**400 W AC servo motor with encoder and two leads**

**Who needs it**
- We sell drives and motors as matched sets to builders of packaging and assembly machines.
- A stopped line costs them more than the motor. A spare must bolt straight in, and a cut lead must be replaceable on a repair bench without disturbing the winding or the encoder's zero.

**Output**
- 400 W at 3000 rpm: 1.3 N m continuous, 3.8 N m peak; 5000 rpm at most.
- Our drive has a 325 V bus. The motor is rated 106 V, 2.6 A, with 8.4 A at peak.
- Winding rise at most 80 K (class B) in air of 40 °C, on an aluminium plate of 250 x 250 x 6 mm.
- Shaft load 245 N radially at mid-length and 98 N axially, both at once; 20,000 h bearing life at 3000 rpm.

**Position**
- Absolute, 17 bits a turn. Turns are counted with the power off, from the 3.6 V battery in our extension cable.

**Fits**
- Flange 60 mm square; pilot 50 h7 x 3 mm; four 4.5 mm holes on a 70 mm circle, with M4 screws fitted from the motor's side.
- Plain shaft 14 h6 x 30 mm, with an M4 thread in its end.
- Leads end in our round connectors: four contacts for power, seven for the encoder.

**Limits**
- 110 mm behind the mounting face, with room for the leads to leave.
- Body within the 60 mm square, but one side may rise 15 mm above it.
- 1.4 kg.
- IP54, except where the shaft leaves.

**Business**
- 20,000 a year; factory cost at most EUR 85, leads included.
- The maker is a small-motor works with machining, grinding, presses, winding, resin work and test stands. Its suppliers offer castings, forgings, extrusions, sintered parts, mouldings, rubber, sheet metal, springs, gears, electronics and cable.

**Design reasoning**

## What the ratings ask for

1.3 N m at 3000 rpm is 1.3 x 314 = 408 W, so the rotor can drive the output directly. The hard limits are heat in a 60 mm square and a finished length of 110 mm.

The 245 N acts 15 mm in front of the mounting face. The bearing centres lie 9 and 75.5 mm behind it. The front bearing therefore carries 245 x 90.5 / 66.5 = 333 N and the rear one 88 N.

## Choices that fix the layout

| Question | Taken | Rejected, and why |
|---|---|---|
| Stator iron | Inner star of teeth, outer yoke | One-piece sheets wound through the slot mouths. At a typical 45 % fill instead of 75 %, copper loss grows from 52 to 87 W, too much for class B |
| Housing | Sawn extrusion | Milled block: 60 x 60 x 68 mm weighs 0.66 kg, and about 0.5 kg becomes chips. That works against the cost limit |
| Holding the ends | Short screws into both housing ends | Long through-screws: the top one, 16.2 mm beside the axis, would cut into a power-cap screw at 14 mm |
| Angle sensor | Reflective optical disc | Magnetic chip on the shaft's end: shorter, but a typical raw error of 0.3° is about 100 of the 17-bit steps |
| Leads' exit | Toward the shaft | Toward the rear: a 7 mm lead bent at four diameters takes the 98.5 mm body past 126 mm |

## Torque from a 55 mm stator

The rotor has eight poles, which gives 200 Hz at 3000 rpm. Twelve teeth carry one coil each, four in series per phase. A coil has 63 turns of 0.53 mm wire, wound on a mandrel and slid onto its tooth from outside.

With an estimated 0.24 mWb per turn, a phase links 4 x 63 x 0.24 = 60 mWb. Torque is 1.5 x 4 x 0.060 x 3.68 A peak = 1.3 N m at 2.6 A. The 4.2 mm teeth then carry about 1.6 T over the 36.75 mm stack.

A phase has 1.9 ohms cold and about 2.57 at 110 °C, so copper loses 3 x 2.6² x 2.57 = 52 W. Filled epoxy joins the coil ends to the housing. I estimate a 70 K rise, still to be tested.

The yoke is 0.09 mm larger than the housing's 55 mm bore. Aluminium outgrows steel by about 0.05 mm at 100 °C, which leaves 0.04 mm. A lug in an extruded keyway clocks the stator and backs up the fit.

The magnets are two rings, 30.2 mm across, in a 31 mm bore: a 0.4 mm gap. At 5000 rpm their rim runs at 7.9 m/s and hoop stress is only about 0.5 MPa, so they need no sleeve. The rings are magnetised 7.5° apart against cogging.

## A rotor that goes in finished

The rotor is balanced and takes both bearings on the bench. The 28 mm rear bearing passes through the 28.6 mm openings behind the stack, so the whole unit enters from the front.

- **Front, 6202:** its outer ring slides, and a wave washer presses it with 60 N.
- **Rear, 6001 with snap ring:** locked both ways, so the optical gap stays steady. Three M2.5 screws at 0.15 N m clamp it with about 3 x 300 = 900 N.

The worst push on the rear bearing is 98 + 60 = 158 N. Its equivalent load is 0.56 x 88 + 1.6 x 158 = 302 N. With a catalogue rating of 5.1 kN, that gives about 27,000 h at 3000 rpm. The front bearing lasts longer.

## Reading 17 bits without precision shims

The chip reads a glass disc across 1.7 mm. The disc's bore is 0.55 mm wider than its spigot, so it can be centred under a camera on the running shaft. An error of 0.003 mm at the 13 mm track radius is 0.8 arcmin. This replaces a set of tight hub and disc tolerances, which helps the cost.

A ring magnet and a low-power sensor count turns on the battery. A steel screen stands between encoder and motor.

## Pieces and processes

| Pieces | Material | Process and what it asks |
|---|---|---|
| Housing | 6063-T6 | Extruded, sawn, bored, milled, anodised; reliefs give 11 mm round each mounting screw |
| Front flange, rear shield | A380 | Die cast with draft and cored pockets; bearing seats and spigots turned |
| Teeth, yoke | M270-35A, 105 sheets each | Stamped from one strip, the star out of the yoke's middle |
| Shaft, rotor core | C45 | Turned, ground at the fits |
| Balance rings | Brass C260 | Stamped, reamed |
| Bearing retainer, screen | S355, DC01 | Stamped, zinc plated |
| Stator insulators | PBT-GF30 V0 | Moulded, parted at the flat underside |
| Encoder frame | PPS-GF40 | Moulded, parted at the board's face |
| Encoder hub | 6061-T6 | Turned from bar |
| Cover and both caps | PBT-GF30 V0 | Moulded; the caps' lead seats open downward, so they need no slides |
| Phase plug | PA6 V0 | Moulded |
| Gaskets | NBR, foam | Die cut |
| Grommets | NBR | Pressed in a rubber mould |
| Connection and encoder boards | FR4 | Etched |

Bearings, magnets, wire, aramid liners, encoder chip, disc, screws and connectors are bought.

## Leads that can be changed

The power lead is 6.4 mm thick with four 0.75 mm² cores. Its phases end in a keyed plug that passes through the housing onto three tabs. Earth goes to bare metal with about 14 mm of slack against the phases' 3 mm, so it comes taut last.

The 7 mm encoder lead has a seven-way plug. Its wires lie in a loop, so the cover can come off far enough to unlatch it.

On each jacket a brass sleeve is crimped to a hexagon and held in its cap, where it takes pull, push and twist. A separate grommet seals.

## Building and opening it

1. Slide coils onto the star, solder their ends to the pins and shrink the yoke over.
2. Fit the stator in the heated housing, pot it and solder on the connection board.
3. Fit rear shield, finished rotor, snap ring, wave washer and front flange.
4. Lay retainer and screen on the rear bearing and clamp both with the same screws; fit hub, disc, magnet, frame and encoder board.
5. Plug in the encoder lead and close the cover; connect power and close its cap.
6. Fit the connectors. On the test stand, store the encoder's zero and error table.

A lead change removes a cap, and for the encoder also the cover. It leaves hub and winding alone.

## Check against the brief

- **400 W, 1.3 and 3.8 N m:** to be tested; estimated at 2.6 and 8.4 A.
- **5000 rpm:** to be tested; about 108 x 5/3 = 180 V, against 325 / √2 = 230 V available.
- **106 V:** missed by 2 V on the estimate of 108 V; the bus covers it, and a turn less per coil could cut peak torque to 3.8 x 62/63 = 3.74 N m at 8.4 A. Question to the buyer: may the rating read 108 V?
- **80 K rise:** to be tested; 70 K estimated.
- **Shaft loads and 20,000 h:** met for bearing fatigue, about 27,000 h at the rear bearing, and for the shaft: 245 N x 24 mm = 5.9 N m gives 20 MPa at the 14.5 mm grinding relief, or 60 MPa with a notch factor of 3, against about 250 MPa for C45 in fatigue. The grease's life at running temperature isn't shown; it must be worked out from the bearing maker's chart.
- **17 bits, battery turn count:** resolution met by the chip; counting to be tested.
- **Interfaces:** met in size: flange 60 mm, pilot 49.99 x 3 mm (h7 starts at 49.975), 4.5 mm holes on 70 mm, shaft 13.995 mm (h6 starts at 13.989) with an M4 thread, four and seven contacts. The mounting screws are reached along the body's corners. The 15 mm journal ends at the mounting face, so the shaft is 14 h6 over its full 30 mm. A journal that ran on 1.5 mm into the pilot would leave only 28.5 mm. That the connectors mate with the buyer's own is still to be settled from their part numbers.
- **Length:** met, 98.5 of 110 mm, with both leads leaving forward. The room for them to leave is met for power (a bend at four diameters takes 4 x 6.4 + 3.2 = 28.8 mm of the 43.5 mm before the mounting face) but missed for the encoder, whose lead must bend too tightly; see the first weak spot.
- **Rise on one side:** met by the body, 12 of 15 mm; its other sides stay within the 60 mm square.
- **Mass:** met, 1.25 of 1.4 kg.
- **IP54:** to be tested. The shaft passage is open, with an empty 29 mm recess for a seal.
- **Lead replacement:** met for winding and zero; the turn count must be set again once the battery has been off.
- **20,000 a year:** the casting, stamping and moulding tools suit it; line capacity to be tested.
- **EUR 85:** not costed; suppliers' prices and the works' own hours must be added up before release. The extruded housing, cast ends, shared lamination strip and camera-centred disc serve it.

Weak spots, of which the first two stay open:

- The encoder lead leaves 14 mm behind the power cap. It must bend aside tightly, at a radius of 14 - 7/2 = 10.5 mm against 28 mm at four diameters, or pass over the cap, where it bends about as tightly and stands 19 mm above the flange. If the buyer's machines have room beside the motor, the encoder cap should let it out sideways. Bent at 28 mm, the lead would then reach 12 + 28 + 7/2 - 30 = 13.5 mm beyond the flange's side. Question to the buyer: is that room there? The cap's screws stand in the way, so they and the lead's seat have to be laid out anew. The model lacks this sideways exit.
- The winding has no temperature sensor, so the drive must protect it. The buyer has yet to confirm that its overload limit can be set for this winding; if not, a sensor must be added.
- A potted winding can't be repaired.
- The encoder hub has no key. If it comes off, zero and error table must be stored again.

design.py (build123d, millimetres) builds the pieces and their assembly, and ends with product, the parts list, where each made piece names the folder of its shop programs. Its other words: bodies: what moves as one, the first standing still; joins: how the copies of a body hold; joints: a tree, each at 0 in the pose drawn; cables: drawn only; order: each copy with the way it comes from, and how far; show: about six seconds of the product at work; stands: false if it is held, hung or bolted down; mounted: what a wall, door or bench holds; in_place: wound, tied or threaded where it sits; carries: the load of its use; yearly: how many are made in a year; spec: the ratings, loads, sizes and flows of such a product; drives: what moves each axis; tools: tool points with their payload. Part 1 of 3:

FILE: design.py
"""AC servo motor, 400 W, 60 mm flange, with multiturn optical encoder and two leads.

Pieces on the motor's axis are drawn with +Z toward the rear and +Y up; most sizes ending in _AT are depths behind the mounting face.
"""
import math

from build123d import *


# ---- Frame and standard faces: 60 mm servo flange, pilot 50 h7, four M4 bolts on PCD 70, shaft 14 h6
FRAME = 60
AXIS_HEIGHT = FRAME / 2
BODY_L = 98.5
PILOT_D, PILOT_H, PILOT_CHAMFER = 49.99, 3, 0.8
BOLT_CIRCLE, BOLT_HOLE = 70, 4.5
OUTPUT_D, OUTPUT_L = 13.995, 30
LEAD_IN = 0.4
CAST_DRAFT, CORE_DRAFT, MOULD_DRAFT, RIB_DRAFT = 2, 4.5, 1.5, 0.6
M3_CLEAR, M25_CLEAR = 3.4, 2.9

# ---- Bearings as bore, outside, width: 6202 in front, 6001 behind
FRONT_BEARING, REAR_BEARING = (15, 35, 11), (12, 28, 8)
SEAT_PLAY = 0.012  # both bearing seats are bored to the middle of H7
GROOVE_D, GROOVE_FROM, GROOVE_W = 26.7, 1.35, 0.95  # the 6001 is of type NR, grooved for a snap ring to ISO 464
SNAP_RING_D, SNAP_RING_T, SNAP_RING_GAP = 30.8, 0.85, 3
WAVE_OD, WAVE_ID, WAVE_T, WAVE_H = 34.6, 29, 0.4, 1.7  # 60 N at this height, 3.8 high when free

# ---- Front flange
FLANGE_T, FLANGE_CORNER = 6.5, 5
RECESS_D, PASSAGE_D = 29, 18  # empty seat for a shaft seal, and the shaft's way through its floor
FRONT_WALL = 1.8
BODY_SCREW_R, BODY_SCREW_ANGLE, BODY_SCREW_L = 31, 31.5, 10
NOTCH_W, NOTCH_DEPTH = 7.1, 3.4
FRONT_BEARING_AT = FRONT_WALL + WAVE_H
FRONT_BOSS_D, FRONT_BOSS_CHAMFER, FRONT_BOSS_AT = 40, 1.4, FRONT_BEARING_AT + FRONT_BEARING[2]
SPIGOT_D, SPIGOT_L = 54.97, 2.5
FLANGE_POCKET = (21, 25, 2.5, 8)  # inner and outer radius, rib width, count
FLANGE_POCKET_FLOOR = 3

# ---- Housing
HOUSING_W, HOUSING_L = 59.5, 67.5
RELIEF_AT, RELIEF_R, HOUSING_EDGE_R = 19.2, 5.5, 1
HOUSING_BORE, EXTRUDED_BORE = 55, 54
PORT_DEPTH = 9  # tapped length of the end holes
WINDOW_AT, WINDOW_L, WINDOW_W, WINDOW_R, WINDOW_CHAMFER = 63.5, 4, 16.6, 1.5, 0.3  # seat of the phase plug, with a keyway at one end
KEYWAY_ANGLE, KEYWAY_W, KEYWAY_R = 338, 3.1, 28.8  # extruded; it clocks the stator
DOWEL_D, DOWEL_L, DOWEL_SUNK, DOWEL_R, DOWEL_ANGLE = 2, 6, 3.5, 29.9, 247  # clocks the rear shield

# ---- Rear shield
SHIELD_AT, SHIELD_T = FLANGE_T + HOUSING_L, 5
SHIELD_SCREW_R, SHIELD_SCREW_ANGLE, SHIELD_SCREW_L = 30.2, 29.5, 8
COUNTERBORE_D, COUNTERBORE_DEPTH = 4.8, 2.7  # for M2.5 socket heads
REAR_BEARING_AT = SHIELD_AT - SPIGOT_L
REAR_BEARING_END = REAR_BEARING_AT + REAR_BEARING[2]
SNAP_RING_AT, SNAP_RECESS_D = REAR_BEARING_END - GROOVE_FROM - SNAP_RING_T, 33  # room to spread the ring
BEARING_PROUD = 0.2  # the outer ring stands out of its seat, so the retainer clamps it against its snap ring
SHIELD_FLOOR = REAR_BEARING_END - BEARING_PROUD - SHIELD_AT
NEST_OD, NEST_ID, NEST_H = 47, 44.3, 3.1  # ring that centres the encoder inside and its cover outside
SHIELD_POCKET, SHIELD_POCKET_FLOOR = (17, 25, 6, 6), 2
DOWEL_HOLE, DOWEL_HOLE_DEPTH = 2.1, 3
RETAINER_OD, RETAINER_ID, RETAINER_T, RETAINER_EAR_R = 31.8, 24.2, 2.5, 2.9
RETAINER_SCREW_R, RETAINER_SCREW_ANGLE, RETAINER_SCREW_L = 19, 90, 8

# ---- Stator: 12 teeth, 4 coils a phase in star, 63 turns each, 1.9 ohms a phase when cold
# Warm, it gives 1.3 N m at 2.6 A and 108 V, and 3.8 N m at 8.4 A; the teeth carry 1.6 T at rated load.
# At 11.8 A/mm2 the copper loses 52 W; potted and on a 250 x 250 x 6 plate it rises 70 K, of the 80 K that class B allows.
SLOTS, SHEET, SHEETS = 12, 0.35, 105
STACK_AT, STACK_L = 19, round(SHEET * SHEETS, 2)
STACK_END = STACK_AT + STACK_L
STATOR_BORE, YOKE_D = 31, 55.09  # the housing is shrunk on with 0.09, of which 0.04 is left at 100 C
STATOR_TURN = 90 - 180 / SLOTS  # a gap between two coils stands under the window
LUG_W, LUG_H = 3, 1  # on the yoke, in the housing's keyway
TOOTH_W, TOOTH_SEAT, YOKE_FLAT, TOOTH_KEY = 4.2, 16.3, 24.6, 0.55  # each tooth ends in a V that centres it in the yoke
TOOTH_SHRINK = 0.03  # each tooth is longer than its seat by the die's clearance; at 200 C the yoke slides on freely
BRIDGE_T, BRIDGE_W, PUNCH_R = 0.35, 2.4, 0.2  # long thin bridges saturate, and so take little flux from the coils
POLE_H, POLE_PLAY, POLE_END_PLAY = YOKE_FLAT - TOOTH_SEAT, 0.04, 0.1
LINER_T, LINER_CUFF = 0.18, 2  # paper all round each coil side: one layer to the iron, two between phases
TURNS, WIRE_D = 63, 0.53  # seven layers, pressed to shape and baked on a mandrel; they fill 75 % of the liner
NOSE_T, NOSE_R, NOSE_LEAD_IN = 0.8, 0.6, 0.5  # the insulators' noses cover the teeth's ends
FRONT_NOSE, REAR_NOSE = 24.8, 26  # the front ones lead the yoke on, the rear ones stop it
FRONT_INSULATOR_H, REAR_INSULATOR_H, REAR_INSULATOR_ID = 2.8, 6.75, 28.6  # the rear bearing passes through
POST_W, POST_H, POST_R, POSTS = 1.5, 3, 15.4, 6  # carry the connection board
PIN_D, PIN_HOLE, PIN_L, PIN_SUNK, PIN_R, PIN_ANGLE = 0.8, 0.7, 8, 3, 15.4, 90 / SLOTS
POT_FRONT, POT_LEVEL = ((18.7, 14.9), (20.5, 13.1)), 61.4  # radius and depth of the resin's front face; it is poured to just under the window
BOARD_T = 1.2
LINK_BOARD_AT, LINK_BOARD_OD, LINK_BOARD_ID, LINK_HOLE = STACK_END + REAR_INSULATOR_H + POST_H, 50, REAR_INSULATOR_ID, 1

# ---- Phase plug: three receptacles for tabs 2.8 x 0.8 to DIN 46244
TAB_W, TAB_T, TAB_PITCH, TAB_FOOT, TAB_TIP, TAB_LEG, TAB_HOLE = 2.8, 0.8, 5, 19.3, 26.2, 1.2, 1.5  # foot and tip above the axis, so the tabs pass in the bore
CONTACT_W, CONTACT_T, CONTACT_BOX, CONTACT_L = 3.8, 2, 7, 12.5
LANCE_W, LANCE_H, LANCE_AT = 1, 0.5, 3.3
PHASE_PLUG_PLAY, PHASE_PLUG_SUNK, PHASE_PLUG_H, PHASE_PLUG_FLOOR = 0.1, 9.85, 4.3, 0.8
PHASE_EAR, PHASE_GRIP_T, PHASE_GRIP_H = (21.6, 1), 1.2, 9.9

# ---- Rotor: two rings of 8 poles, magnetised in place and 7.5 degrees apart against cogging
CORE_D, CORE_BORE, CORE_SEAT_D = 24, 16, 16.03  # ground seat in a ground bore
ROTOR_D, MAGNET_BORE, MAGNET_L, MAGNET_ROWS = 30.2, 24.1, 18.3, 2  # 0.4 inside the stator all round
RING_D, RING_T, RING_HOLES, RING_HOLE_D, RING_HOLE_R = 28, 1.5, 12, 2, 11  # holes take the balancing weights
SEAT_OVER = 0.008  # k5 on both journals
COLLAR_D, NECK_D, STUB_D = 19, 15, 7.98
RELIEF_W, RELIEF_DEPTH = 1.2, 0.25  # grinding reliefs
END_THREAD_D, END_THREAD_L, HUB_THREAD_L = 4, 12, 8

# ---- Encoder: a chip with its own LED reads the disc by reflection; it bears 0.5 of error in the gap and 0.4 sideways
SCREEN_AT, SCREEN_T, SCREEN_HOLE = REAR_BEARING_END + RETAINER_T, 0.5, 16.5
HUB_AT = REAR_BEARING_END
HUB_BORE, HUB_BORE_L, HUB_D, HUB_WEB = 8, 5.5, 15, 1.5
HUB_FLANGE_D, HUB_FLANGE_T, DISC_SEAT, HUB_L, HUB_SPIGOT_D, HUB_RECESS_D = 18, 1, 6.5, 8.5, 9.95, 6.5
HUB_SCREW_L = 8
SHAFT_END_AT = HUB_AT + HUB_BORE_L - 0.5  # short of the hub's floor, so the hub clamps the inner ring
DISC_OD, DISC_ID, DISC_T = 31, 10.5, 1  # the bore leaves room to centre the tracks on the running shaft
TURN_MAGNET = (10, 14, 1)
TRACK_R, OPTICS_ANGLE, OPTICAL_GAP = 13, 90, 1.7
ARRAY = (6, 6, 0.9)  # QFN-28
TURN_SENSOR, TURN_SENSOR_R = (1.6, 2.9, 1.1), 6
ENCODER_AT = SHIELD_AT + SHIELD_FLOOR
ENCODER_BOARD_AT = HUB_AT + DISC_SEAT + DISC_T + OPTICAL_GAP + ARRAY[2]
ENCODER_D, ENCODER_WALL, ENCODER_H = 44, 1.5, ENCODER_BOARD_AT - ENCODER_AT
ENCODER_ARCH = (8, 6.4)  # wide and high, over each ear of the retainer
ENCODER_SCREW_R, ENCODER_SCREW_ANGLE, ENCODER_SCREW_L, ENCODER_BOSS_D = 18.7, 30, 16, 5.2
PEG_D, PEG_POST_D, PEG_HOLE = 1.5, 3, 1.6
CLOCK_PEG_D, CLOCK_PEG_L, CLOCK_HOLE, CLOCK_HOLE_DEPTH = 1.8, 1.2, 2.05, 1.6  # the frame fits the shield one way only
SOCKET, SOCKET_Y, WAYS, WAY_PITCH = (12, 4.05, 4.25), -11, 7, 1.25  # JST GH
PLUG, PLUG_SUNK = (10, 5.7, 3.1), 3.2
LOOP_AT, LOOP_R = 94.4, 7  # the encoder's wires lie in a loop, so the cover comes off far enough to unlatch their plug

# ---- Gaskets, grommets and cord grips
GASKET_T, GASKET_GAP = 1, 0.8  # feet on the cover and the power cap stop the squeeze at a fifth
FOAM_T, FOAM_GAP = 1.5, 1  # the encoder cap overhangs its screws, so it lies on soft foam, squeezed by a third with about 15 N
GASKET_WEB, GASKET_CORNER = 3.1, 1
GASKET_PROUD = 0.6
GROMMET_W, GROMMET_T, GROMMET_LIP = 9.7, 2.8, 0.45  # the lip is so much tighter than its lead
POCKET_W, GROMMET_SLOT = 9.6, 2.5  # squeeze a grommet by 11 to 18 % and leave its corners free
GRIP_AF, GRIP_D, GRIP_L, GRIP_BITE, GRIP_PLAY = 8.2, 9, 3.5, 0.7, 0.2  # sleeve crimped to a hexagon on each jacket, between two flats and two ribs
LEAD_H, LEAD_PLAY, RIB_T = 5.5, 0.1, 1.2
POCKET_H = 2 * LEAD_H - GASKET_GAP
LEAD_SEAT_L = GROMMET_SLOT + GRIP_L + 2 * GRIP_PLAY + 2 * RIB_T

# ---- Encoder cover
COVER_AT = SHIELD_AT + SHIELD_T
COVER_W, COVER_L, COVER_WALL, COVER_EDGE_R = 58.8, BODY_L - COVER_AT, 2, 0.8
COVER_RELIEF, COVER_RELIEF_R, COVER_BUMP_R, COVER_LEDGE_R = (19.9, 17.8), 6, 3.4, 1.5
COVER_SCREW_R, COVER_SCREW_ANGLE, COVER_SCREW_L, COVER_SCREW_SEAT = 29.3, 58, 8, 3.6
COVER_BOSS_D, COVER_FOOT_D, GUARD_D, GUARD_HOLE = 7.8, 4.6, 7.6, 3.2
COVER_WINDOW_Z, COVER_WINDOW = 14.5, (11, 5.2)  # the plug is fed through it before the cover goes on
CAP_RIB_W, CAP_RIB_H, CAP_RIB_FROM, CAP_RIB_FLOOR = 4.4, 7.7, 4.2, 0.8  # ribs with blind holes for the encoder cap's screws

# ---- Power cap
CAP_AT, CAP_L, CAP_W, CAP_H, CAP_WALL = 55.75, 24.5, 36.6, 12.2, 2
CAP_FRONT = CAP_L / 2 - CAP_WALL
CAP_SHOULDER, CAP_TOP_W, CAP_EDGE_R = 5.5, 30.4, 0.6
CAP_SCREW_Y, CAP_SCREW_SEAT, CAP_SCREW_L, CAP_NOTCH_W = 14, 3.3, 8, 6.6
CAP_FOOT_D, CAP_SCREW_HOLE = 4.8, 3.2
EARTH_XY, EARTH_TURN, EARTH_SCREW_L = (6.4, 9.5), 205, 5  # where the housing's wall holds a diameter of thread
TAG_D, TAG_HOLE, TAG_T, TAG_W, TAG_L, TAG_BARREL_D, TAG_H = 5.8, 3.2, 0.7, 2.4, 6, 3.1, 5.6  # crimped ring terminal with its barrel upright
LOCK_WASHER = (3.1, 5.6, 1)  # DIN 7980

# ---- Encoder cap
OUTLET_AT, OUTLET_L, OUTLET_W, OUTLET_H, OUTLET_WALL = 90.3, 16, 24, 11.7, 1.5
OUTLET_FRONT = OUTLET_L / 2 - OUTLET_WALL
OUTLET_REAR_H, OUTLET_FRONT_H, OUTLET_NOSE_W = 7.4, 7.8, 12.6
OUTLET_SCREW, OUTLET_SCREW_SEAT, OUTLET_SCREW_L = (4.2, 8.4), 6.6, 13
OUTLET_FOOT_W, OUTLET_SCREW_HOLE, OUTLET_RECESS_D, TAPPING_PILOT = 4.2, 2.5, 4.5, 1.8

# ---- Labels, left blank
LABEL_T = 0.1
RATING_LABEL, RATING_LABEL_AT, RATING_LABEL_DROP = (16, 24.5), 89.3, 2.5
WARNING_SIDE, WARNING_AT, WARNING_DROP = 13.5, 41, 3.5

# ---- Leads and their round connectors
POWER_LEAD_D, SIGNAL_LEAD_D, POWER_CORE_D, SIGNAL_CORE_D = 6.4, 7, 1.7, 0.9
CORE_SPREAD = 1.5  # of the power cores about their lead's middle
SHELL_D, SHELL_RIB_D, SHELL_RIBS, SHELL_COLLAR, SHELL_CONE, SHELL_L = 21.8, 24, 8, 10.3, 25.5, 34.5
NECK_OD, NECK_ID, SHELL_THREAD_D, SHELL_THREAD_L = 18.4, 14, 18.5, 7
CLAMP_W, CLAMP_H, CLAMP_BACK, CLAMP_FACE, CLAMP_SCREW_X, CLAMP_SCREW_L = 25.4, 6.6, 10.2, 2, 9.4, 12
SADDLE_T, SADDLE_H, SADDLE_GAP = 2.6, 5.4, 1.2
SLEEVE_D, SLEEVE_FROM, POWER_SLEEVE_L, SIGNAL_SLEEVE_L = 8, 24, 19, 22
POWER_BODY_D, POWER_BODY_L, POWER_NOSE_L, POWER_BEAD_D, POWER_MOUTH_D, POWER_MOUTH_L = 20.8, 34.3, 12, 21.8, 17.2, 14
POWER_GROOVES = (3, 5.5, 8)
SIGNAL_BODY_D, SIGNAL_BODY_L, SIGNAL_NOSE_D = 21.2, 22, 17
COUPLING_D, COUPLING_RIB_D, COUPLING_RIBS, COUPLING_L, COUPLING_BORE = 25.4, 27, 12, 10.6, 21.6
POWER_CONTACT_D, POWER_CONTACT_R, SIGNAL_CONTACT_D, SIGNAL_CONTACT_R = 2.4, 4.5, 1.8, 4.2
CONTACT_TIP = 4  # behind each connector's mouth
POWER_POSE = (-0.9, -134.2, 122.5, 22, -73)
SIGNAL_POSE = (13.5, -104.8, 117, 58, 137)
TIE_W, TIE_T, TIE_HEAD = 4.8, 1.3, (5.6, 8, 7.9)  # a stock 4.8 x 200 tie, pulled oval round two strands
TIE_PLANE = Plane((-55, -29, 84), x_dir=(0.6, 0.7, 0.4), z_dir=(-0.8, 0.5, 0.325))


# ---- Shared sketches and patterns
def polar(radius, angle):
    return radius * math.cos(math.radians(angle)), radius * math.sin(math.radians(angle))


def turned(point, angle):
    c, s = polar(1, angle)
    return point[0] * c - point[1] * s, point[0] * s + point[1] * c


def circle_of(radius, count, start=0):
    return [polar(radius, start + 360 * k / count) for k in range(count)]


def repeated(corners, count):
    return [(*turned(c, 360 * k / count), c[2]) for k in range(count) for c in corners]


def slope(angle):
    return math.tan(math.radians(angle))


def outline(corners):
    """A face from corners (x, y) or (x, y, radius), in order."""
    points = [Vector(*c[:2]) for c in corners]
    ends = []
    for k, corner in enumerate(corners):
        radius, p = corner[2] if len(corner) > 2 else 0, points[k]
        a, b = (points[k - 1] - p).normalized(), (points[(k + 1) % len(points)] - p).normalized()
        half = math.acos(a.dot(b)) / 2
        run = radius / math.tan(half)
        ends.append((p + a * run, p + (a + b).normalized() * (radius / math.sin(half) - radius), p + b * run) if radius else (p,))
    edges = []
    for k, end in enumerate(ends):
        edges.append(Edge.make_line(ends[k - 1][-1], end[0]))
        if len(end) == 3:
            edges.append(Edge.make_three_point_arc(*end))
    face = Face(Wire(edges))
    return face if face.normal_at().Z > 0 else -face


def section(points):
    """Half of a round piece, from (radius, z) corners, ready to revolve about Z."""
    return Plane.XZ * outline(points)


def box_corners(x0, x1, y0, y1, radius=0):
    return [(x0, y0, radius), (x1, y0, radius), (x1, y1, radius), (x0, y1, radius)]


def level(z, face):
    return face.moved(Location((0, 0, z)))


def housing_corners(inset=0):
    side, relief, edge = HOUSING_W / 2 - inset, RELIEF_AT - inset, HOUSING_EDGE_R - inset
    return repeated([(side, relief, edge), (relief, relief, RELIEF_R + inset), (relief, side, edge)], 4)


def cover_corners(inset=0):
    side, x, y = COVER_W / 2 - inset, COVER_RELIEF[0] - inset, COVER_RELIEF[1] - inset
    return repeated([(side, y, max(COVER_LEDGE_R - inset, 0.5)), (x, y, COVER_RELIEF_R + inset), (x, side, COVER_BUMP_R - inset)], 4)


def slot_lip():
    """Where a tooth's shoe ends, in the frame of the slot beside it."""
    c, s = polar(1, 180 / SLOTS)
    return (TOOTH_SEAT - BRIDGE_W / 2 * s) / c


def tooth_tip(end):
    return [(end - TOOTH_KEY, -TOOTH_W / 2), (end, 0), (end - TOOTH_KEY, TOOTH_W / 2)]


def star_corners(shrink=TOOTH_SHRINK):
    half, root, bridge, lip = TOOTH_W / 2, STATOR_BORE / 2 + BRIDGE_T, BRIDGE_W / 2, slot_lip()
    tooth = [(TOOTH_SEAT, -half), *tooth_tip(YOKE_FLAT + TOOTH_KEY + shrink), (TOOTH_SEAT, half)]
    notch = [turned(p, 180 / SLOTS) for p in ((lip, -bridge), (root, -bridge), (root, bridge), (lip, bridge))]
    return repeated([(*p, PUNCH_R) for p in tooth + notch], SLOTS)


def yoke_corners():
    points = [*tooth_tip(YOKE_FLAT + TOOTH_KEY), (YOKE_FLAT, YOKE_FLAT * slope(180 / SLOTS))]
    return repeated([(*p, PUNCH_R) for p in points], SLOTS)


def retainer_corners():
    """A ring with three ears."""
    r = RETAINER_OD / 2
    flank = math.degrees(math.acos((r - RETAINER_EAR_R) / RETAINER_SCREW_R))
    return repeated([(*polar(r / polar(1, flank)[0], RETAINER_SCREW_ANGLE), RETAINER_EAR_R), (*polar(r / polar(1, 60 - flank)[0], RETAINER_SCREW_ANGLE + 60), r)], 3)


def drafted_box(x0, x1, y0, y1, z0, z1, angle, radius=0):
    """A block that narrows toward z1."""
    d = abs(z1 - z0) * slope(angle)
    with BuildPart() as block:
        loft([level(z0, outline(box_corners(x0, x1, y0, y1, radius))), level(z1, outline(box_corners(x0 + d, x1 - d, y0 + d, y1 - d, radius)))], ruled=True)
    return block.part


def cored_pocket(inner, outer, rib, count, floor, top):
    """One drafted pocket of a casting, between two ribs, from its floor to its mouth."""
    faces = []
    for z in (floor, top):
        inset = abs(top - z) * slope(CORE_DRAFT)
        with BuildSketch() as sector:
            Circle(outer - inset)
            Circle(inner + inset, mode=Mode.SUBTRACT)
            apex = (rib / 2 + inset) / polar(1, 180 / count)[1]
            Polygon((apex, 0), (apex + outer, -outer * slope(180 / count)), (apex + outer, outer * slope(180 / count)), align=None, mode=Mode.INTERSECT)
            fillet(sector.vertices(), 1.6 - inset)
        faces.append(level(z, sector.face()))
    with BuildPart() as pocket:
        loft(faces, ruled=True)
        fillet(pocket.faces().sort_by(Axis.Z)[0 if floor < top else -1].edges(), 0.8)
    return pocket.part


def notch_face(x, y, width, reach):
    """A U round (x, y), open toward +X."""
    with BuildSketch() as notch:
        with Locations((x + reach / 2, y)):
            SlotCenterToCenter(reach, width)
    return notch.face()


UP = (Align.CENTER, Align.CENTER, Align.MIN)
DOWN = (Align.CENTER, Align.CENTER, Align.MAX)
BOLTS = circle_of(BOLT_CIRCLE / 2, 4, 45)
BODY_SCREWS = circle_of(BODY_SCREW_R, 4, BODY_SCREW_ANGLE)
SHIELD_SCREWS = circle_of(SHIELD_SCREW_R, 4, SHIELD_SCREW_ANGLE)
COVER_SCREWS = circle_of(COVER_SCREW_R, 4, COVER_SCREW_ANGLE)
RETAINER_SCREWS = circle_of(RETAINER_SCREW_R, 3, RETAINER_SCREW_ANGLE)
ENCODER_SCREWS = circle_of(ENCODER_SCREW_R, 3, ENCODER_SCREW_ANGLE)
PEGS = circle_of(ENCODER_SCREW_R, 2)
DOWEL = polar(DOWEL_R, DOWEL_ANGLE)
RING_POCKETS = circle_of(RING_HOLE_R, RING_HOLES)
POLES = [Rot(0, 0, 360 * k / SLOTS) * Plane((TOOTH_SEAT, 0, STACK_L / 2), x_dir=(0, 0, 1), z_dir=(1, 0, 0)).location for k in range(SLOTS)]
COIL_PINS = [[polar(PIN_R, 360 * k / SLOTS + side * PIN_ANGLE) for side in (1, -1)] for k in range(SLOTS)]  # start, end
PHASES = [-TAB_PITCH, 0, TAB_PITCH]  # U, V, W
PHASE_PADS = [turned((x, TAB_FOOT), -STATOR_TURN) for x in PHASES]
CAP_SCREWS = [(0, side * CAP_SCREW_Y) for side in (1, -1)]
OUTLET_SCREWS = [(OUTLET_SCREW[0], side * OUTLET_SCREW[1]) for side in (1, -1)]
TOP_HOLES = [(-y, CAP_AT - x - FLANGE_T) for x, y in CAP_SCREWS + [EARTH_XY]]  # X and Z on the housing
POWER_CONTACTS = circle_of(POWER_CONTACT_R, 4, 45)
SIGNAL_CONTACTS = circle_of(SIGNAL_CONTACT_R, 6) + [(0, 0)]
LEAD_OFFSET = (SLEEVE_D - NECK_ID) / 2  # the saddle presses each lead to one side of its backshell


# ---- Body
def flange_plate(front=0, back=FLANGE_T):
    """The square plate, drafted from the mounting face."""
    with BuildPart() as plate:
        loft([level(z, outline(box_corners(-h, h, -h, h, FLANGE_CORNER + h - FRAME / 2))) for z in (front, back) for h in [FRAME / 2 - z * slope(CAST_DRAFT)]], ruled=True)
    return plate.part


def flange_notches():
    """The open notches in which the body screws' heads lie."""
    with BuildPart() as notches:
        notch = loft([level(z, notch_face(*BODY_SCREWS[0], NOTCH_W - 2 * z * slope(CORE_DRAFT), NOTCH_W)) for z in (-1, NOTCH_DEPTH)], ruled=True, mode=Mode.PRIVATE)
        with PolarLocations(0, 4):
            add(notch)
        fillet(notches.edges().group_by(Axis.Z)[-1], 0.5)
    return notches.part


def flange_pockets():
    pocket = cored_pocket(*FLANGE_POCKET, FLANGE_POCKET_FLOOR, FLANGE_T + SPIGOT_L + 0.6)
    return [pocket.rotate(Axis.Z, 360 * (k + 0.5) / FLANGE_POCKET[3]) for k in range(FLANGE_POCKET[3])]


def make_front_flange():
    pilot, spigot, seat, plug = PILOT_D / 2, SPIGOT_D / 2, (FRONT_BEARING[1] + SEAT_PLAY) / 2, FLANGE_T + SPIGOT_L
    with BuildPart() as flange:
        add(flange_plate())
        add(flange_notches(), mode=Mode.SUBTRACT)
        revolve(section([(0, -PILOT_H), (pilot - PILOT_CHAMFER, -PILOT_H), (pilot, PILOT_CHAMFER - PILOT_H), (pilot, 1), (0, 1)]))
        revolve(section([(0, FLANGE_T - 1), (spigot, FLANGE_T - 1), (spigot, plug - LEAD_IN), (spigot - LEAD_IN, plug), (FRONT_BOSS_D / 2, plug, 0.4),
                         (FRONT_BOSS_D / 2, FRONT_BOSS_AT - FRONT_BOSS_CHAMFER), (FRONT_BOSS_D / 2 - FRONT_BOSS_CHAMFER, FRONT_BOSS_AT), (0, FRONT_BOSS_AT)]))
        revolve(section([(0, -PILOT_H), (RECESS_D / 2 + LEAD_IN, -PILOT_H), (RECESS_D / 2, LEAD_IN - PILOT_H), (RECESS_D / 2, 0), (PASSAGE_D / 2, 0), (PASSAGE_D / 2, FRONT_WALL),
                         (seat, FRONT_WALL), (seat, FRONT_BOSS_AT - LEAD_IN), (seat + LEAD_IN, FRONT_BOSS_AT), (0, FRONT_BOSS_AT)]), mode=Mode.SUBTRACT)
        add(flange_pockets(), mode=Mode.SUBTRACT)
        with Locations(*BOLTS):
            Hole(BOLT_HOLE / 2)
        with Locations(*BODY_SCREWS):
            Hole(M3_CLEAR / 2)
    return flange.part


def make_housing():
    bore, shoulder, register = HOUSING_BORE / 2, STACK_AT - FLANGE_T, SPIGOT_L + 0.5
    with BuildPart() as housing:
        extrude(outline(housing_corners()), HOUSING_L)
        revolve(section([(0, 0), (bore + LEAD_IN, 0), (bore, LEAD_IN), (bore, register), (EXTRUDED_BORE / 2, register), (EXTRUDED_BORE / 2, shoulder),
                         (bore, shoulder), (bore, HOUSING_L - LEAD_IN), (bore + LEAD_IN, HOUSING_L), (0, HOUSING_L)]), mode=Mode.SUBTRACT)
        for z, way, places, d, pitch in ((0, 1, BODY_SCREWS, 3, 0.5), (HOUSING_L, -1, SHIELD_SCREWS, 2.5, 0.45)):
            port = section([(0, z), (d / 2, z), (d / 2, z + way * PORT_DEPTH), ((d - pitch) / 2, z + way * PORT_DEPTH), ((d - pitch) / 2, z + way * (PORT_DEPTH + 1.5)),
                            (0, z + way * (PORT_DEPTH + 1.5 + (d - pitch) / 2 * slope(31)))])
            port = revolve(port, mode=Mode.PRIVATE)
            with Locations(*places):
                add(port, mode=Mode.SUBTRACT)
        extrude(outline(box_corners(bore - 2, KEYWAY_R, -KEYWAY_W / 2, KEYWAY_W / 2, 0.4)).rotate(Axis.Z, KEYWAY_ANGLE), HOUSING_L, mode=Mode.SUBTRACT)
        floor = HOUSING_L - DOWEL_SUNK
        seat = revolve(section([(0, HOUSING_L), (DOWEL_D / 2, HOUSING_L), (DOWEL_D / 2, floor - 0.5), (0, floor - 0.5 - DOWEL_D / 2 * slope(31))]), mode=Mode.PRIVATE)
        with Locations(DOWEL):
            add(seat, mode=Mode.SUBTRACT)
        top = Plane.XZ.offset(-HOUSING_W / 2)
        with BuildSketch(top):
            with Locations((0, WINDOW_AT - FLANGE_T)):
                RectangleRounded(WINDOW_W, WINDOW_L, WINDOW_R)
                with Locations(((WINDOW_W - WINDOW_R) / 2, 0)):
                    SlotCenterToCenter(WINDOW_R, 2 * WINDOW_R)
        extrude(amount=HOUSING_W / 4, mode=Mode.SUBTRACT)
        chamfer(housing.faces().sort_by(Axis.Y)[-1].inner_wires().edges(), WINDOW_CHAMFER)
        with BuildSketch(top):
            with Locations(*TOP_HOLES):
                Circle(3 / 2)
        extrude(amount=HOUSING_W / 4, mode=Mode.SUBTRACT)
    return housing.part


def shield_plate(front=0, back=SHIELD_T):
    with BuildPart() as plate:
        loft([level(z, outline(housing_corners(z * slope(CAST_DRAFT)))) for z in (front, back)], ruled=True)
    return plate.part


def shield_pockets():
    pocket = cored_pocket(*SHIELD_POCKET, SHIELD_POCKET_FLOOR, -SPIGOT_L - 0.6)
    return [pocket.rotate(Axis.Z, 360 * k / SHIELD_POCKET[3]) for k in range(SHIELD_POCKET[3])]


def make_rear_shield():
    spigot, seat, shoulder, nest = SPIGOT_D / 2, (REAR_BEARING[1] + SEAT_PLAY) / 2, SNAP_RING_AT - SHIELD_AT, SHIELD_FLOOR + NEST_H
    face = -SPIGOT_L
    with BuildPart() as shield:
        add(shield_plate())
        revolve(section([(0, face), (spigot - LEAD_IN, face), (spigot, face + LEAD_IN), (spigot, 1), (NEST_OD / 2, 1), (NEST_OD / 2, nest - LEAD_IN), (NEST_OD / 2 - LEAD_IN, nest), (0, nest)]))
        revolve(section([(0, face), (seat + LEAD_IN, face), (seat, face + LEAD_IN), (seat, shoulder), (SNAP_RECESS_D / 2, shoulder), (SNAP_RECESS_D / 2, SHIELD_FLOOR),
                         (NEST_ID / 2, SHIELD_FLOOR), (NEST_ID / 2, nest - 0.3), (NEST_ID / 2 + 0.3, nest), (0, nest)]), mode=Mode.SUBTRACT)
        add(shield_pockets(), mode=Mode.SUBTRACT)
        with Locations(*[(x, y, SHIELD_T) for x, y in SHIELD_SCREWS]):
            CounterBoreHole(M25_CLEAR / 2, COUNTERBORE_D / 2, COUNTERBORE_DEPTH)
        with Locations(*COVER_SCREWS, *ENCODER_SCREWS, *RETAINER_SCREWS):
            Hole(2.5 / 2)
        with Locations((*PEGS[0], SHIELD_FLOOR)):
            Cylinder(CLOCK_HOLE / 2, CLOCK_HOLE_DEPTH, align=DOWN, mode=Mode.SUBTRACT)
        with Locations(DOWEL):
            Cylinder(DOWEL_HOLE / 2, DOWEL_HOLE_DEPTH, align=UP, mode=Mode.SUBTRACT)
    return shield.part


def eared_plate(bore, thickness):
    with BuildPart() as plate:
        extrude(outline(retainer_corners()), thickness)
        Hole(bore / 2)
        with Locations(*RETAINER_SCREWS):
            Hole(M25_CLEAR / 2)
    return plate.part


def make_bearing_retainer():
    return eared_plate(RETAINER_ID, RETAINER_T)


# ---- Stator
def make_tooth_lamination():
    with BuildPart() as star:
        extrude(outline(star_corners()), SHEET)
        Hole(STATOR_BORE / 2)
    return star.part


def make_yoke_lamination():
    with BuildPart() as yoke:
        Cylinder(YOKE_D / 2, SHEET, align=UP)
        extrude(outline(box_corners(YOKE_D / 2 - 1, YOKE_D / 2 + LUG_H, -LUG_W / 2, LUG_W / 2, 0.4)).rotate(Axis.Z, KEYWAY_ANGLE - STATOR_TURN), SHEET)
        extrude(outline(yoke_corners()), SHEET, mode=Mode.SUBTRACT)
    return yoke.part


def shoe_ring(inset=0):
    """The ring of tooth shoes; its corners are cut off, so that the resin reaches the slots' mouths."""
    half = turned((slot_lip(), -BRIDGE_W / 2), 180 / SLOTS)[1]
    return outline(repeated([(TOOTH_SEAT - inset, -half, 0), (TOOTH_SEAT - inset, half, 0)], SLOTS))


def insulator_nose(end):
    half, root = TOOTH_W / 2, TOOTH_SEAT - 0.3
    with BuildPart() as nose:
        extrude(Plane.YZ.offset(root) * outline([(-half, 0), (half, 0), (half, NOSE_T, NOSE_R), (-half, NOSE_T, NOSE_R)]), end - root)
    return nose.part


def make_front_insulator():
    """Lies on the stack with z = 0."""
    tip = YOKE_FLAT + TOOTH_KEY - POLE_PLAY
    with BuildPart() as nose:
        loft([level(z, outline([(0, -TOOTH_W / 2), *tooth_tip(end), (0, TOOTH_W / 2)])) for z, end in ((0, tip), (NOSE_T, tip - NOSE_LEAD_IN))], ruled=True)
        add(insulator_nose(FRONT_NOSE), mode=Mode.INTERSECT)
    with BuildPart() as insulator:
        extrude(shoe_ring(), FRONT_INSULATOR_H)
        Hole(STATOR_BORE / 2)
        with PolarLocations(0, SLOTS):
            add(nose.part)
    return insulator.part


def make_rear_insulator():
    """Lies on the stack with z = 0, and carries the coils' pins and the connection board."""
    nose, top, taper = insulator_nose(REAR_NOSE), REAR_INSULATOR_H, (REAR_INSULATOR_H - LINER_CUFF) * slope(RIB_DRAFT)
    with BuildPart() as insulator:
        extrude(shoe_ring(), LINER_CUFF)
        loft([level(LINER_CUFF, shoe_ring()), level(top, shoe_ring(taper))], ruled=True)
        revolve(section([(0, 0), (STATOR_BORE / 2, 0), (STATOR_BORE / 2, LINER_CUFF), (REAR_INSULATOR_ID / 2, LINER_CUFF), (REAR_INSULATOR_ID / 2 + taper, top), (0, top)]), mode=Mode.SUBTRACT)
        with PolarLocations(0, SLOTS):
            add(nose)
        with Locations((0, 0, top)):
            with PolarLocations(POST_R, POSTS, 180 / SLOTS):
                Cylinder(POST_W / 2, POST_H, align=UP)
            with Locations(*[p for pins in COIL_PINS for p in pins]):
                Cylinder(PIN_HOLE / 2, PIN_SUNK, align=DOWN, mode=Mode.SUBTRACT)
    return insulator.part


def round_tooth(grow):
    """A tooth with both its noses, seen from its tip and grown by so much."""
    x, y = STACK_L / 2 + NOSE_T + POLE_END_PLAY + grow, TOOTH_W / 2 + grow
    return outline(box_corners(-x, x, -y, y, NOSE_R + grow))


def pole_side(z, inset):
    """Half a pole's width, so far out from the shoe and so far inside the slot's middle."""
    return (TOOTH_SEAT + z) * slope(180 / SLOTS) - inset / polar(1, 180 / SLOTS)[0]


def pole_section(inset):
    side = [(pole_side(z, inset), z) for z in (inset, POLE_H - inset)]
    return Plane.YZ * outline(side + [(-y, z) for y, z in side[::-1]])


def make_slot_liner():
    """A sleeve round the tooth, whose flaps are folded shut round both coil sides. +Z runs out along the tooth, +X toward the rear."""
    reach, inside = STACK_L / 2 + LINER_CUFF, POLE_PLAY + LINER_T
    with BuildPart() as liner:
        extrude(pole_section(POLE_PLAY), reach, both=True)
        extrude(pole_section(inside), reach, both=True, mode=Mode.SUBTRACT)
        extrude(level(inside, round_tooth(inside)), POLE_H - 2 * inside)
        extrude(round_tooth(POLE_PLAY), POLE_H, mode=Mode.SUBTRACT)
    return liner.part


def coil_block():
    """The outside of a coil, with both ends led to their pins."""
    inside = POLE_PLAY + LINER_T
    pin_z, pin_y = polar(PIN_R, PIN_ANGLE)[0] - TOOTH_SEAT, polar(PIN_R, PIN_ANGLE)[1]
    tail, riser = STACK_L / 2 + REAR_INSULATOR_H + WIRE_D, 1
    with BuildPart() as block:
        loft([level(z, round_tooth(pole_side(z, inside) - TOOTH_W / 2)) for z in (inside, POLE_H - inside)], ruled=True)
        with Locations((tail, 0, riser)), GridLocations(0, 2 * pin_y, 1, 2):
            Box(REAR_INSULATOR_H - 1, WIRE_D, WIRE_D, align=(Align.MAX, Align.CENTER, Align.MAX))
        with BuildSketch(Plane.YZ.offset(tail)):  # each end is wrapped round its pin once the coil sits, and is drawn as a hook
            with Locations((0, pin_z)), GridLocations(2 * pin_y, 0, 2, 1):
                Rectangle(WIRE_D, riser - pin_z, align=(Align.CENTER, Align.MIN))
                Circle(PIN_D / 2 + WIRE_D)
                Circle(PIN_D / 2, mode=Mode.SUBTRACT)
                Rectangle(4 * PIN_D, 2 * PIN_D, align=(Align.CENTER, Align.MAX), mode=Mode.SUBTRACT)
        extrude(amount=WIRE_D)
    return block.part


def make_coil():
    with BuildPart() as coil:
        add(coil_block())
        extrude(round_tooth(POLE_PLAY + LINER_T), POLE_H, mode=Mode.SUBTRACT)
    return coil.part


def make_potting():
    """The resin round both ends of the winding and in the slots' mouths, with z = 0 on the stack's front; what soaks the coils is left out."""
    bore, front, top = STATOR_BORE / 2, [(r, depth - STACK_AT) for r, depth in POT_FRONT], POT_LEVEL - STACK_AT
    sheath, root, coil = EXTRUDED_BORE / 2, bore + BRIDGE_T - POLE_PLAY, coil_block()
    insulators = [Rot(180, 0, 0) * make_front_insulator(), Pos(0, 0, STACK_L) * make_rear_insulator()]
    with BuildPart() as resin:
        revolve(section([(bore, front[0][1]), *front, (sheath, front[1][1]), (sheath, 0), (HOUSING_BORE / 2, 0), (HOUSING_BORE / 2, top), (root, top), (root, 0), (bore, 0)]))
        with BuildSketch():  # the iron
            Circle(YOKE_D / 2)
            RegularPolygon(YOKE_FLAT - 1, SLOTS, major_radius=False, rotation=180 / SLOTS, mode=Mode.SUBTRACT)
            add(outline(star_corners()))
        extrude(amount=STACK_L, mode=Mode.SUBTRACT)
        with BuildSketch(Plane.XY.offset(-LINER_CUFF)):  # the liners
            RegularPolygon(YOKE_FLAT, SLOTS, major_radius=False, rotation=180 / SLOTS)
            RegularPolygon(TOOTH_SEAT, SLOTS, major_radius=False, rotation=180 / SLOTS, mode=Mode.SUBTRACT)
        extrude(amount=STACK_L + 2 * LINER_CUFF, mode=Mode.SUBTRACT)
        add(insulators, mode=Mode.SUBTRACT)
        with Locations(*POLES):
            add(coil, mode=Mode.SUBTRACT)
    return resin.part


def make_pin(d, length):
    with BuildPart() as pin:
        Cylinder(d / 2, length, align=UP)
        chamfer(pin.edges().filter_by(GeomType.CIRCLE), d / 6)
    return pin.part


def make_connection_board():
    with BuildPart() as board:
        with BuildSketch():
            Circle(LINK_BOARD_OD / 2)
            Circle(LINK_BOARD_ID / 2, mode=Mode.SUBTRACT)
            with Locations(*[p for pins in COIL_PINS for p in pins]):
                Circle(LINK_HOLE / 2, mode=Mode.SUBTRACT)
            with Locations(*PHASE_PADS):
                Circle(TAB_HOLE / 2, mode=Mode.SUBTRACT)
        extrude(amount=BOARD_T)
    return board.part


def make_phase_tab():
    """Stands on the board's front face, z = 0, with its blade toward +Y."""
    half, blade, tip = TAB_T / 2, WINDOW_AT - LINK_BOARD_AT, TAB_TIP - TAB_FOOT
    with BuildPart() as tab:
        extrude(Plane.YZ * outline([(-half, 0), (-half, blade - half, TAB_T + 0.2), (tip - 0.6, blade - half), (tip, blade - half / 2), (tip, blade + half / 2), (tip - 0.6, blade + half),
                                    (half, blade + half, 0.2), (half, 0)]), TAB_W / 2, both=True)
        Box(TAB_LEG, TAB_T, BOARD_T + 0.8, align=UP)
    return tab.part


def phase_cavities():
    """The three contacts' rooms in the phase plug."""
    x, y, floor = CONTACT_T / 2 + 0.05, CONTACT_W / 2 + 0.05, PHASE_PLUG_FLOOR - PHASE_PLUG_SUNK
    grow = (PHASE_PLUG_H - floor) * slope(RIB_DRAFT)
    return [drafted_box(-x - grow, x + grow, at - y - grow, at + y + grow, PHASE_PLUG_H, floor, RIB_DRAFT) for at in PHASES]


def make_phase_plug():
    """Lies as the power cap, with z = 0 on the housing: its ears stop it there, and the cap's roof over its two grips keeps it in."""
    x, y, nose = WINDOW_L / 2 - PHASE_PLUG_PLAY, WINDOW_W / 2 - PHASE_PLUG_PLAY, -PHASE_PLUG_SUNK
    key, grip = WINDOW_R - 2 * PHASE_PLUG_PLAY, y + 2 * PHASE_PLUG_PLAY
    with BuildPart() as plug:
        add(drafted_box(-x, x, -y, y, 0, nose, RIB_DRAFT, WINDOW_R - PHASE_PLUG_PLAY))
        chamfer(plug.faces().sort_by(Axis.Z)[0].edges(), LEAD_IN)
        add(drafted_box(-key, key, -y - key, 2 - y, 0, nose / 2, RIB_DRAFT, key - 0.1))
        add(drafted_box(-x, x, -y, y, 0, PHASE_PLUG_H, RIB_DRAFT))
        with BuildSketch():
            RectangleRounded(2 * x, PHASE_EAR[0], 0.5)
        extrude(amount=PHASE_EAR[1])
        for side in (1, -1):
            add(drafted_box(-x, x, *sorted([side * grip, side * (grip - PHASE_GRIP_T)]), 0, PHASE_GRIP_H, RIB_DRAFT))
        add(phase_cavities(), mode=Mode.SUBTRACT)
        mouth = loft([level(nose + z, outline(box_corners(-TAB_T / 2 - g, TAB_T / 2 + g, -TAB_W / 2 - g, TAB_W / 2 + g))) for z, g in ((0, 0.45), (0.4, 0.15), (PHASE_PLUG_FLOOR, 0.15))], ruled=True, mode=Mode.PRIVATE)
        with Locations(*[(0, at) for at in PHASES]):
            add(mouth, mode=Mode.SUBTRACT)
            with Locations((0, 0, nose)):  # a slot for each contact's lance
                Box(x, LANCE_W + 0.4, PHASE_PLUG_FLOOR + LANCE_AT + 0.1, align=(Align.MIN, Align.CENTER, Align.MIN), mode=Mode.SUBTRACT)
    return plug.part


def make_phase_contact():
    """A receptacle with its mouth on z = 0, a lance, and the barrel that is crimped on the core."""
    with BuildPart() as contact:
        Box(CONTACT_T, CONTACT_W, CONTACT_BOX, align=UP)
        Box(TAB_T, TAB_W, CONTACT_BOX - 1, align=UP, mode=Mode.SUBTRACT)
        extrude(Plane.XZ * outline([(CONTACT_T / 2, 0.5), (CONTACT_T / 2 + LANCE_H, LANCE_AT), (CONTACT_T / 2, LANCE_AT)]), LANCE_W / 2, both=True)
        with Locations((0, 0, CONTACT_BOX)):
            Box(CONTACT_T, CONTACT_T + 0.4, CONTACT_L - CONTACT_BOX, align=UP)
    return contact.part


# ---- Rotor
SHAFT_STEPS = [  # diameter, from, to
    (OUTPUT_D, -OUTPUT_L, 0),  # h6 right up to the mounting face; no shaft seal is fitted, and IP54 leaves this passage out
    (FRONT_BEARING[0] + SEAT_OVER, 0, FRONT_BOSS_AT),
    (COLLAR_D, FRONT_BOSS_AT, STACK_AT - RING_T),
    (CORE_SEAT_D, STACK_AT - RING_T, STACK_END + RING_T + 1),
    (NECK_D, STACK_END + RING_T + 1, REAR_BEARING_AT),
    (REAR_BEARING[0] + SEAT_OVER, REAR_BEARING_AT, REAR_BEARING_END - 0.2),
    (STUB_D, REAR_BEARING_END - 0.2, SHAFT_END_AT),
]
SHAFT_RELIEFS = [  # diameter of the seat, from
    (SHAFT_STEPS[1][0], FRONT_BOSS_AT - RELIEF_W),
    (SHAFT_STEPS[5][0], REAR_BEARING_AT),
]


def make_shaft():
    points = []
    for d, start, end in SHAFT_STEPS:
        r = d / 2
        points += [(r - LEAD_IN, start), (r, start + LEAD_IN)] if start <= 0 else [(r, start)]
        if d == CORE_SEAT_D:
            points += [(r, end - r + NECK_D / 2)]
        else:
            points += [(r, end - LEAD_IN), (r - LEAD_IN, end)] if end > REAR_BEARING_AT else [(r, end)]
    with BuildPart() as shaft:
        revolve(section([(0, -OUTPUT_L), *points, (0, SHAFT_END_AT)]))
        for d, start in SHAFT_RELIEFS:
            revolve(section(box_corners(d / 2 - RELIEF_DEPTH, d / 2 + 0.1, start, start + RELIEF_W)), mode=Mode.SUBTRACT)
        for z, way, d, pitch, length in ((-OUTPUT_L, 1, END_THREAD_D, 0.7, END_THREAD_L), (SHAFT_END_AT, -1, 3, 0.5, HUB_THREAD_L)):
            core = (d - pitch) / 2
            revolve(section([(0, z), (d / 2, z), (d / 2, z + way * length), (core, z + way * length), (core, z + way * (length + 2)), (0, z + way * (length + 2 + core * slope(31)))]), mode=Mode.SUBTRACT)
    return shaft.part


def make_rotor_core():
    with BuildPart() as core:
        Cylinder(CORE_D / 2, STACK_L, align=UP)
        Hole(CORE_BORE / 2)
        chamfer(core.edges().filter_by(GeomType.CIRCLE), LEAD_IN)
    return core.part


def make_magnet():
    with BuildPart() as magnet:
        Cylinder(ROTOR_D / 2, MAGNET_L, align=UP)
        Hole(MAGNET_BORE / 2)
        chamfer(magnet.edges().filter_by(GeomType.CIRCLE), 0.3)
    return magnet.part


def make_ring(bore, outside, length):
    with BuildPart() as ring:
        Cylinder(outside / 2, length, align=UP)
        Hole(bore / 2)
    return ring.part


def make_balance_ring():
    with BuildPart() as ring:
        Cylinder(RING_D / 2, RING_T, align=UP)
        Hole(CORE_BORE / 2)
        with Locations(*RING_POCKETS):
            Hole(RING_HOLE_D / 2)
    return ring.part


def bearing_radii(bore, outside):
    """The inner ring's land, the outer ring's land, the rings' edge break and the depth of the raceway."""
    return (bore + 0.32 * (outside - bore)) / 2, (bore + 0.68 * (outside - bore)) / 2, 0.02 * (outside - bore), 0.04 * (outside - bore)


def make_inner_ring(bore, outside, width):
    land, _, edge, race = bearing_radii(bore, outside)
    with BuildPart() as ring:
        revolve(section([(bore / 2 + edge, 0), (land, 0), (land, width / 2 - 2 * race), (land - race, width / 2 - race), (land - race, width / 2 + race), (land, width / 2 + 2 * race), (land, width),
                         (bore / 2 + edge, width), (bore / 2, width - edge), (bore / 2, edge)]))
    return ring.part


def make_outer_ring(bore, outside, width):
    """The outer ring with both seals."""
    inner, land, edge, race = bearing_radii(bore, outside)
    lip = inner + 0.03
    half = [(lip - race, width / 2 - race), (lip, width / 2 - 2 * race), (lip, 0.3), (land, 0.3), (land, 0), (outside / 2 - edge, 0), (outside / 2, edge)]
    with BuildPart() as ring:
        revolve(section(half + [(r, width - z) for r, z in half[::-1]]))
    return ring.part


def make_grooved_outer_ring(bore, outside, width):
    with BuildPart() as ring:
        add(make_outer_ring(bore, outside, width))
        revolve(section(box_corners(GROOVE_D / 2, outside / 2, width - GROOVE_FROM - GROOVE_W, width - GROOVE_FROM)), mode=Mode.SUBTRACT)
    return ring.part


def make_snap_ring():
    with BuildPart() as ring:
        add(make_ring(GROOVE_D, SNAP_RING_D, SNAP_RING_T))
        Box(SNAP_RING_D, SNAP_RING_GAP, SNAP_RING_T, align=(Align.MIN, Align.CENTER, Align.MIN), mode=Mode.SUBTRACT)
    return ring.part


def make_wave_washer():
    wave = (WAVE_H - WAVE_T) / 2
    rims = [Edge.make_spline([(*polar(d / 2, a), wave + polar(wave, 3 * a)[0]) for a in range(0, 360, 10)], periodic=True) for d in (WAVE_ID, WAVE_OD)]
    with BuildPart() as washer:
        extrude(Face.make_surface_from_curves(*rims), amount=WAVE_T, dir=(0, 0, 1))
    return washer.part


# ---- Encoder
def make_magnetic_screen():
    return eared_plate(SCREEN_HOLE, SCREEN_T)

def make_encoder_frame():
    """An open ring that carries the board; it goes on over the disc."""
    taper, outer, inner = ENCODER_H * slope(RIB_DRAFT), ENCODER_D / 2, ENCODER_D / 2 - ENCODER_WALL
    with BuildPart() as frame:
        revolve(section([(inner, 0), (outer - LEAD_IN, 0), (outer, LEAD_IN), (outer + taper, ENCODER_H), (inner - taper, ENCODER_H)]))
        for count, angle, d in ((len(ENCODER_SCREWS), ENCODER_SCREW_ANGLE, ENCODER_BOSS_D), (len(PEGS), 0, PEG_POST_D)):
            faces = [level(z, outline([(ENCODER_SCREW_R - h, -h, h - 0.05), (inner + 0.3, -h), (inner + 0.3, h), (ENCODER_SCREW_R - h, h, h - 0.05)])) for z, h in ((0, d / 2), (ENCODER_H, d / 2 + taper))]
            post = loft(faces, ruled=True, mode=Mode.PRIVATE)
            with PolarLocations(0, count, angle):
                add(post)
        arch = drafted_box(inner - 2, outer + 2, -ENCODER_ARCH[0] / 2, ENCODER_ARCH[0] / 2, 0, ENCODER_ARCH[1], 3)
        with PolarLocations(0, len(RETAINER_SCREWS), RETAINER_SCREW_ANGLE):
            add(arch, mode=Mode.SUBTRACT)
        with Locations(*ENCODER_SCREWS):
            Cone(M25_CLEAR / 2 + taper, M25_CLEAR / 2, ENCODER_H, align=UP, mode=Mode.SUBTRACT)
        with Locations(*[(x, y, ENCODER_H) for x, y in PEGS]):
            Cylinder(PEG_D / 2, BOARD_T, align=UP)
        with Locations(PEGS[0]):
            Cylinder(CLOCK_PEG_D / 2, CLOCK_PEG_L, align=DOWN)
    return frame.part


def make_encoder_hub():
    spigot, web = HUB_SPIGOT_D / 2, HUB_BORE_L + HUB_WEB
    with BuildPart() as hub:
        revolve(section([(HUB_BORE / 2 + LEAD_IN, 0), (HUB_D / 2, 0), (HUB_D / 2, DISC_SEAT - HUB_FLANGE_T), (HUB_FLANGE_D / 2, DISC_SEAT - HUB_FLANGE_T), (HUB_FLANGE_D / 2, DISC_SEAT),
                         (spigot, DISC_SEAT), (spigot, HUB_L - 0.3), (spigot - 0.3, HUB_L), (HUB_RECESS_D / 2, HUB_L), (HUB_RECESS_D / 2, web), (M3_CLEAR / 2, web),
                         (M3_CLEAR / 2, HUB_BORE_L), (HUB_BORE / 2, HUB_BORE_L), (HUB_BORE / 2, LEAD_IN)]))
    return hub.part


def make_block(x, y, z):
    with BuildPart() as block:
        Box(x, y, z, align=UP)
    return block.part


def make_encoder_board():
    with BuildPart() as board:
        with BuildSketch():
            Circle(ENCODER_D / 2)
            for places, d in ((ENCODER_SCREWS, 2.7), (PEGS, PEG_HOLE)):
                with Locations(*places):
                    Circle(d / 2, mode=Mode.SUBTRACT)
        extrude(amount=BOARD_T)
    return board.part


def make_encoder_socket():
    """Opens toward +Y; the slot in its roof keys the plug."""
    with BuildPart() as socket:
        Box(*SOCKET, align=UP)
        with Locations((0, SOCKET[1] / 2, SOCKET[2] / 2)):
            Box(PLUG[0], 2 * PLUG_SUNK, PLUG[2], mode=Mode.SUBTRACT)
            Box(4, 2 * PLUG_SUNK, SOCKET[2], align=UP, mode=Mode.SUBTRACT)
    return socket.part


def make_encoder_plug():
    with BuildPart() as plug:
        Box(*PLUG, align=(Align.CENTER, Align.MIN, Align.CENTER))
        Box(3.8, PLUG[1], SOCKET[2] / 2, align=(Align.CENTER, Align.MIN, Align.MIN))
    return plug.part


# ---- Covers and seals
def cover_skin():
    """The encoder cover's outer body, with the level pad that carries the encoder cap."""
    with BuildPart() as skin:
        loft([level(z, outline(cover_corners((z - GASKET_GAP) * slope(MOULD_DRAFT)))) for z in (GASKET_GAP, COVER_L)], ruled=True)
        fillet(skin.faces().sort_by(Axis.Z)[-1].edges(), COVER_EDGE_R)
        pad = [level(z, outline(box_corners(-x, x, COVER_W / 2 - COVER_WALL, COVER_W / 2))) for z in (GASKET_GAP, COVER_L) for x in [OUTLET_W / 2 + (COVER_L - z) * slope(MOULD_DRAFT)]]
        loft(pad, ruled=True)
    return skin.part


def cover_room():
    """The room inside the encoder cover, less its bosses and ribs."""
    roof, draft = COVER_L - COVER_WALL, slope(MOULD_DRAFT)
    tall = roof - GASKET_GAP
    with BuildPart() as room:
        loft([level(z, outline(cover_corners(COVER_WALL + (z - GASKET_GAP) * draft))) for z in (GASKET_GAP, roof)], ruled=True)
        for places, d in ((COVER_SCREWS, COVER_BOSS_D), (SHIELD_SCREWS, GUARD_D)):
            with Locations(*[(x, y, GASKET_GAP) for x, y in places]):
                Cone(d / 2, d / 2 + tall * slope(RIB_DRAFT), tall, align=UP, mode=Mode.SUBTRACT)
        rib = [level(z, outline(box_corners(NEST_OD / 2 + 0.15 - grow, COVER_SCREW_R, -0.6 - grow, 0.6 + grow))) for z in (GASKET_GAP, roof) for grow in [(z - GASKET_GAP) * slope(RIB_DRAFT)]]
        rib = loft(rib, ruled=True, mode=Mode.PRIVATE)
        with PolarLocations(0, 4, COVER_SCREW_ANGLE):  # centring ribs
            add(rib, mode=Mode.SUBTRACT)
        rib = [level(z, outline(box_corners(-CAP_RIB_W / 2 - grow, CAP_RIB_W / 2 + grow, COVER_W / 2 - CAP_RIB_H - grow, COVER_W / 2, 1))) for z in (CAP_RIB_FROM, roof) for grow in [(z - CAP_RIB_FROM) * slope(RIB_DRAFT)]]
        rib = loft(rib, ruled=True, mode=Mode.PRIVATE)
        with GridLocations(2 * OUTLET_SCREW[1], 0, 2, 1):
            add(rib, mode=Mode.SUBTRACT)
        with Locations(*[(x, y, GASKET_GAP) for x, y in SHIELD_SCREWS]):
            Cone(GUARD_HOLE / 2, GUARD_HOLE / 2 - tall * slope(RIB_DRAFT), tall, align=UP)
    return room.part


def cover_top_holes():
    """The window for the encoder's plug and the pilots for the cap's screws."""
    with BuildPart() as holes:
        top = Plane.XZ.offset(-COVER_W / 2)
        with BuildSketch(top):
            with Locations((0, COVER_WINDOW_Z)):
                RectangleRounded(*COVER_WINDOW, 1)
        extrude(amount=COVER_WALL + 0.8)
        with BuildSketch(top):
            with Locations(*[(y, OUTLET_AT - x - COVER_AT) for x, y in OUTLET_SCREWS]):
                Circle(TAPPING_PILOT / 2)
        extrude(amount=CAP_RIB_H - CAP_RIB_FLOOR)
    return holes.part


def make_encoder_cover():
    well = COVER_L - COVER_SCREW_SEAT
    with BuildPart() as cover:
        add(cover_skin())
        add(cover_room(), mode=Mode.SUBTRACT)
        with Locations(*COVER_SCREWS):
            Cylinder(COVER_FOOT_D / 2, GASKET_GAP, align=UP)
            Hole(M25_CLEAR / 2)
            with Locations((0, 0, COVER_SCREW_SEAT)):
                Cone(COUNTERBORE_D / 2, COUNTERBORE_D / 2 + well * slope(RIB_DRAFT), well, align=UP, mode=Mode.SUBTRACT)
        add(cover_top_holes(), mode=Mode.SUBTRACT)
    return cover.part


def cover_gasket_corners():
    side, (x, y), slot = COVER_W / 2, COVER_SCREWS[0], COVER_FOOT_D / 2 + 0.15
    return repeated([(side, COVER_RELIEF[1], COVER_LEDGE_R), (*COVER_RELIEF, 3), (COVER_RELIEF[0], y - slot, 0.5), (x - slot, y - slot, slot), (x - slot, side, GASKET_CORNER)], 4)


def make_cover_gasket():
    with BuildPart() as gasket:
        extrude(outline(cover_gasket_corners()), GASKET_T)
        Hole(NEST_OD / 2 + 0.1)
    return gasket.part


def lead_block(front, rim):
    """The ribs behind a cap's front wall, whose inner face is at front, as one block."""
    lean = (POCKET_H - rim) * slope(RIB_DRAFT)
    half = POCKET_W / 2 + RIB_T + lean
    return drafted_box(front - LEAD_SEAT_L - lean, front + 3, -half, half, POCKET_H, rim, RIB_DRAFT, 2)
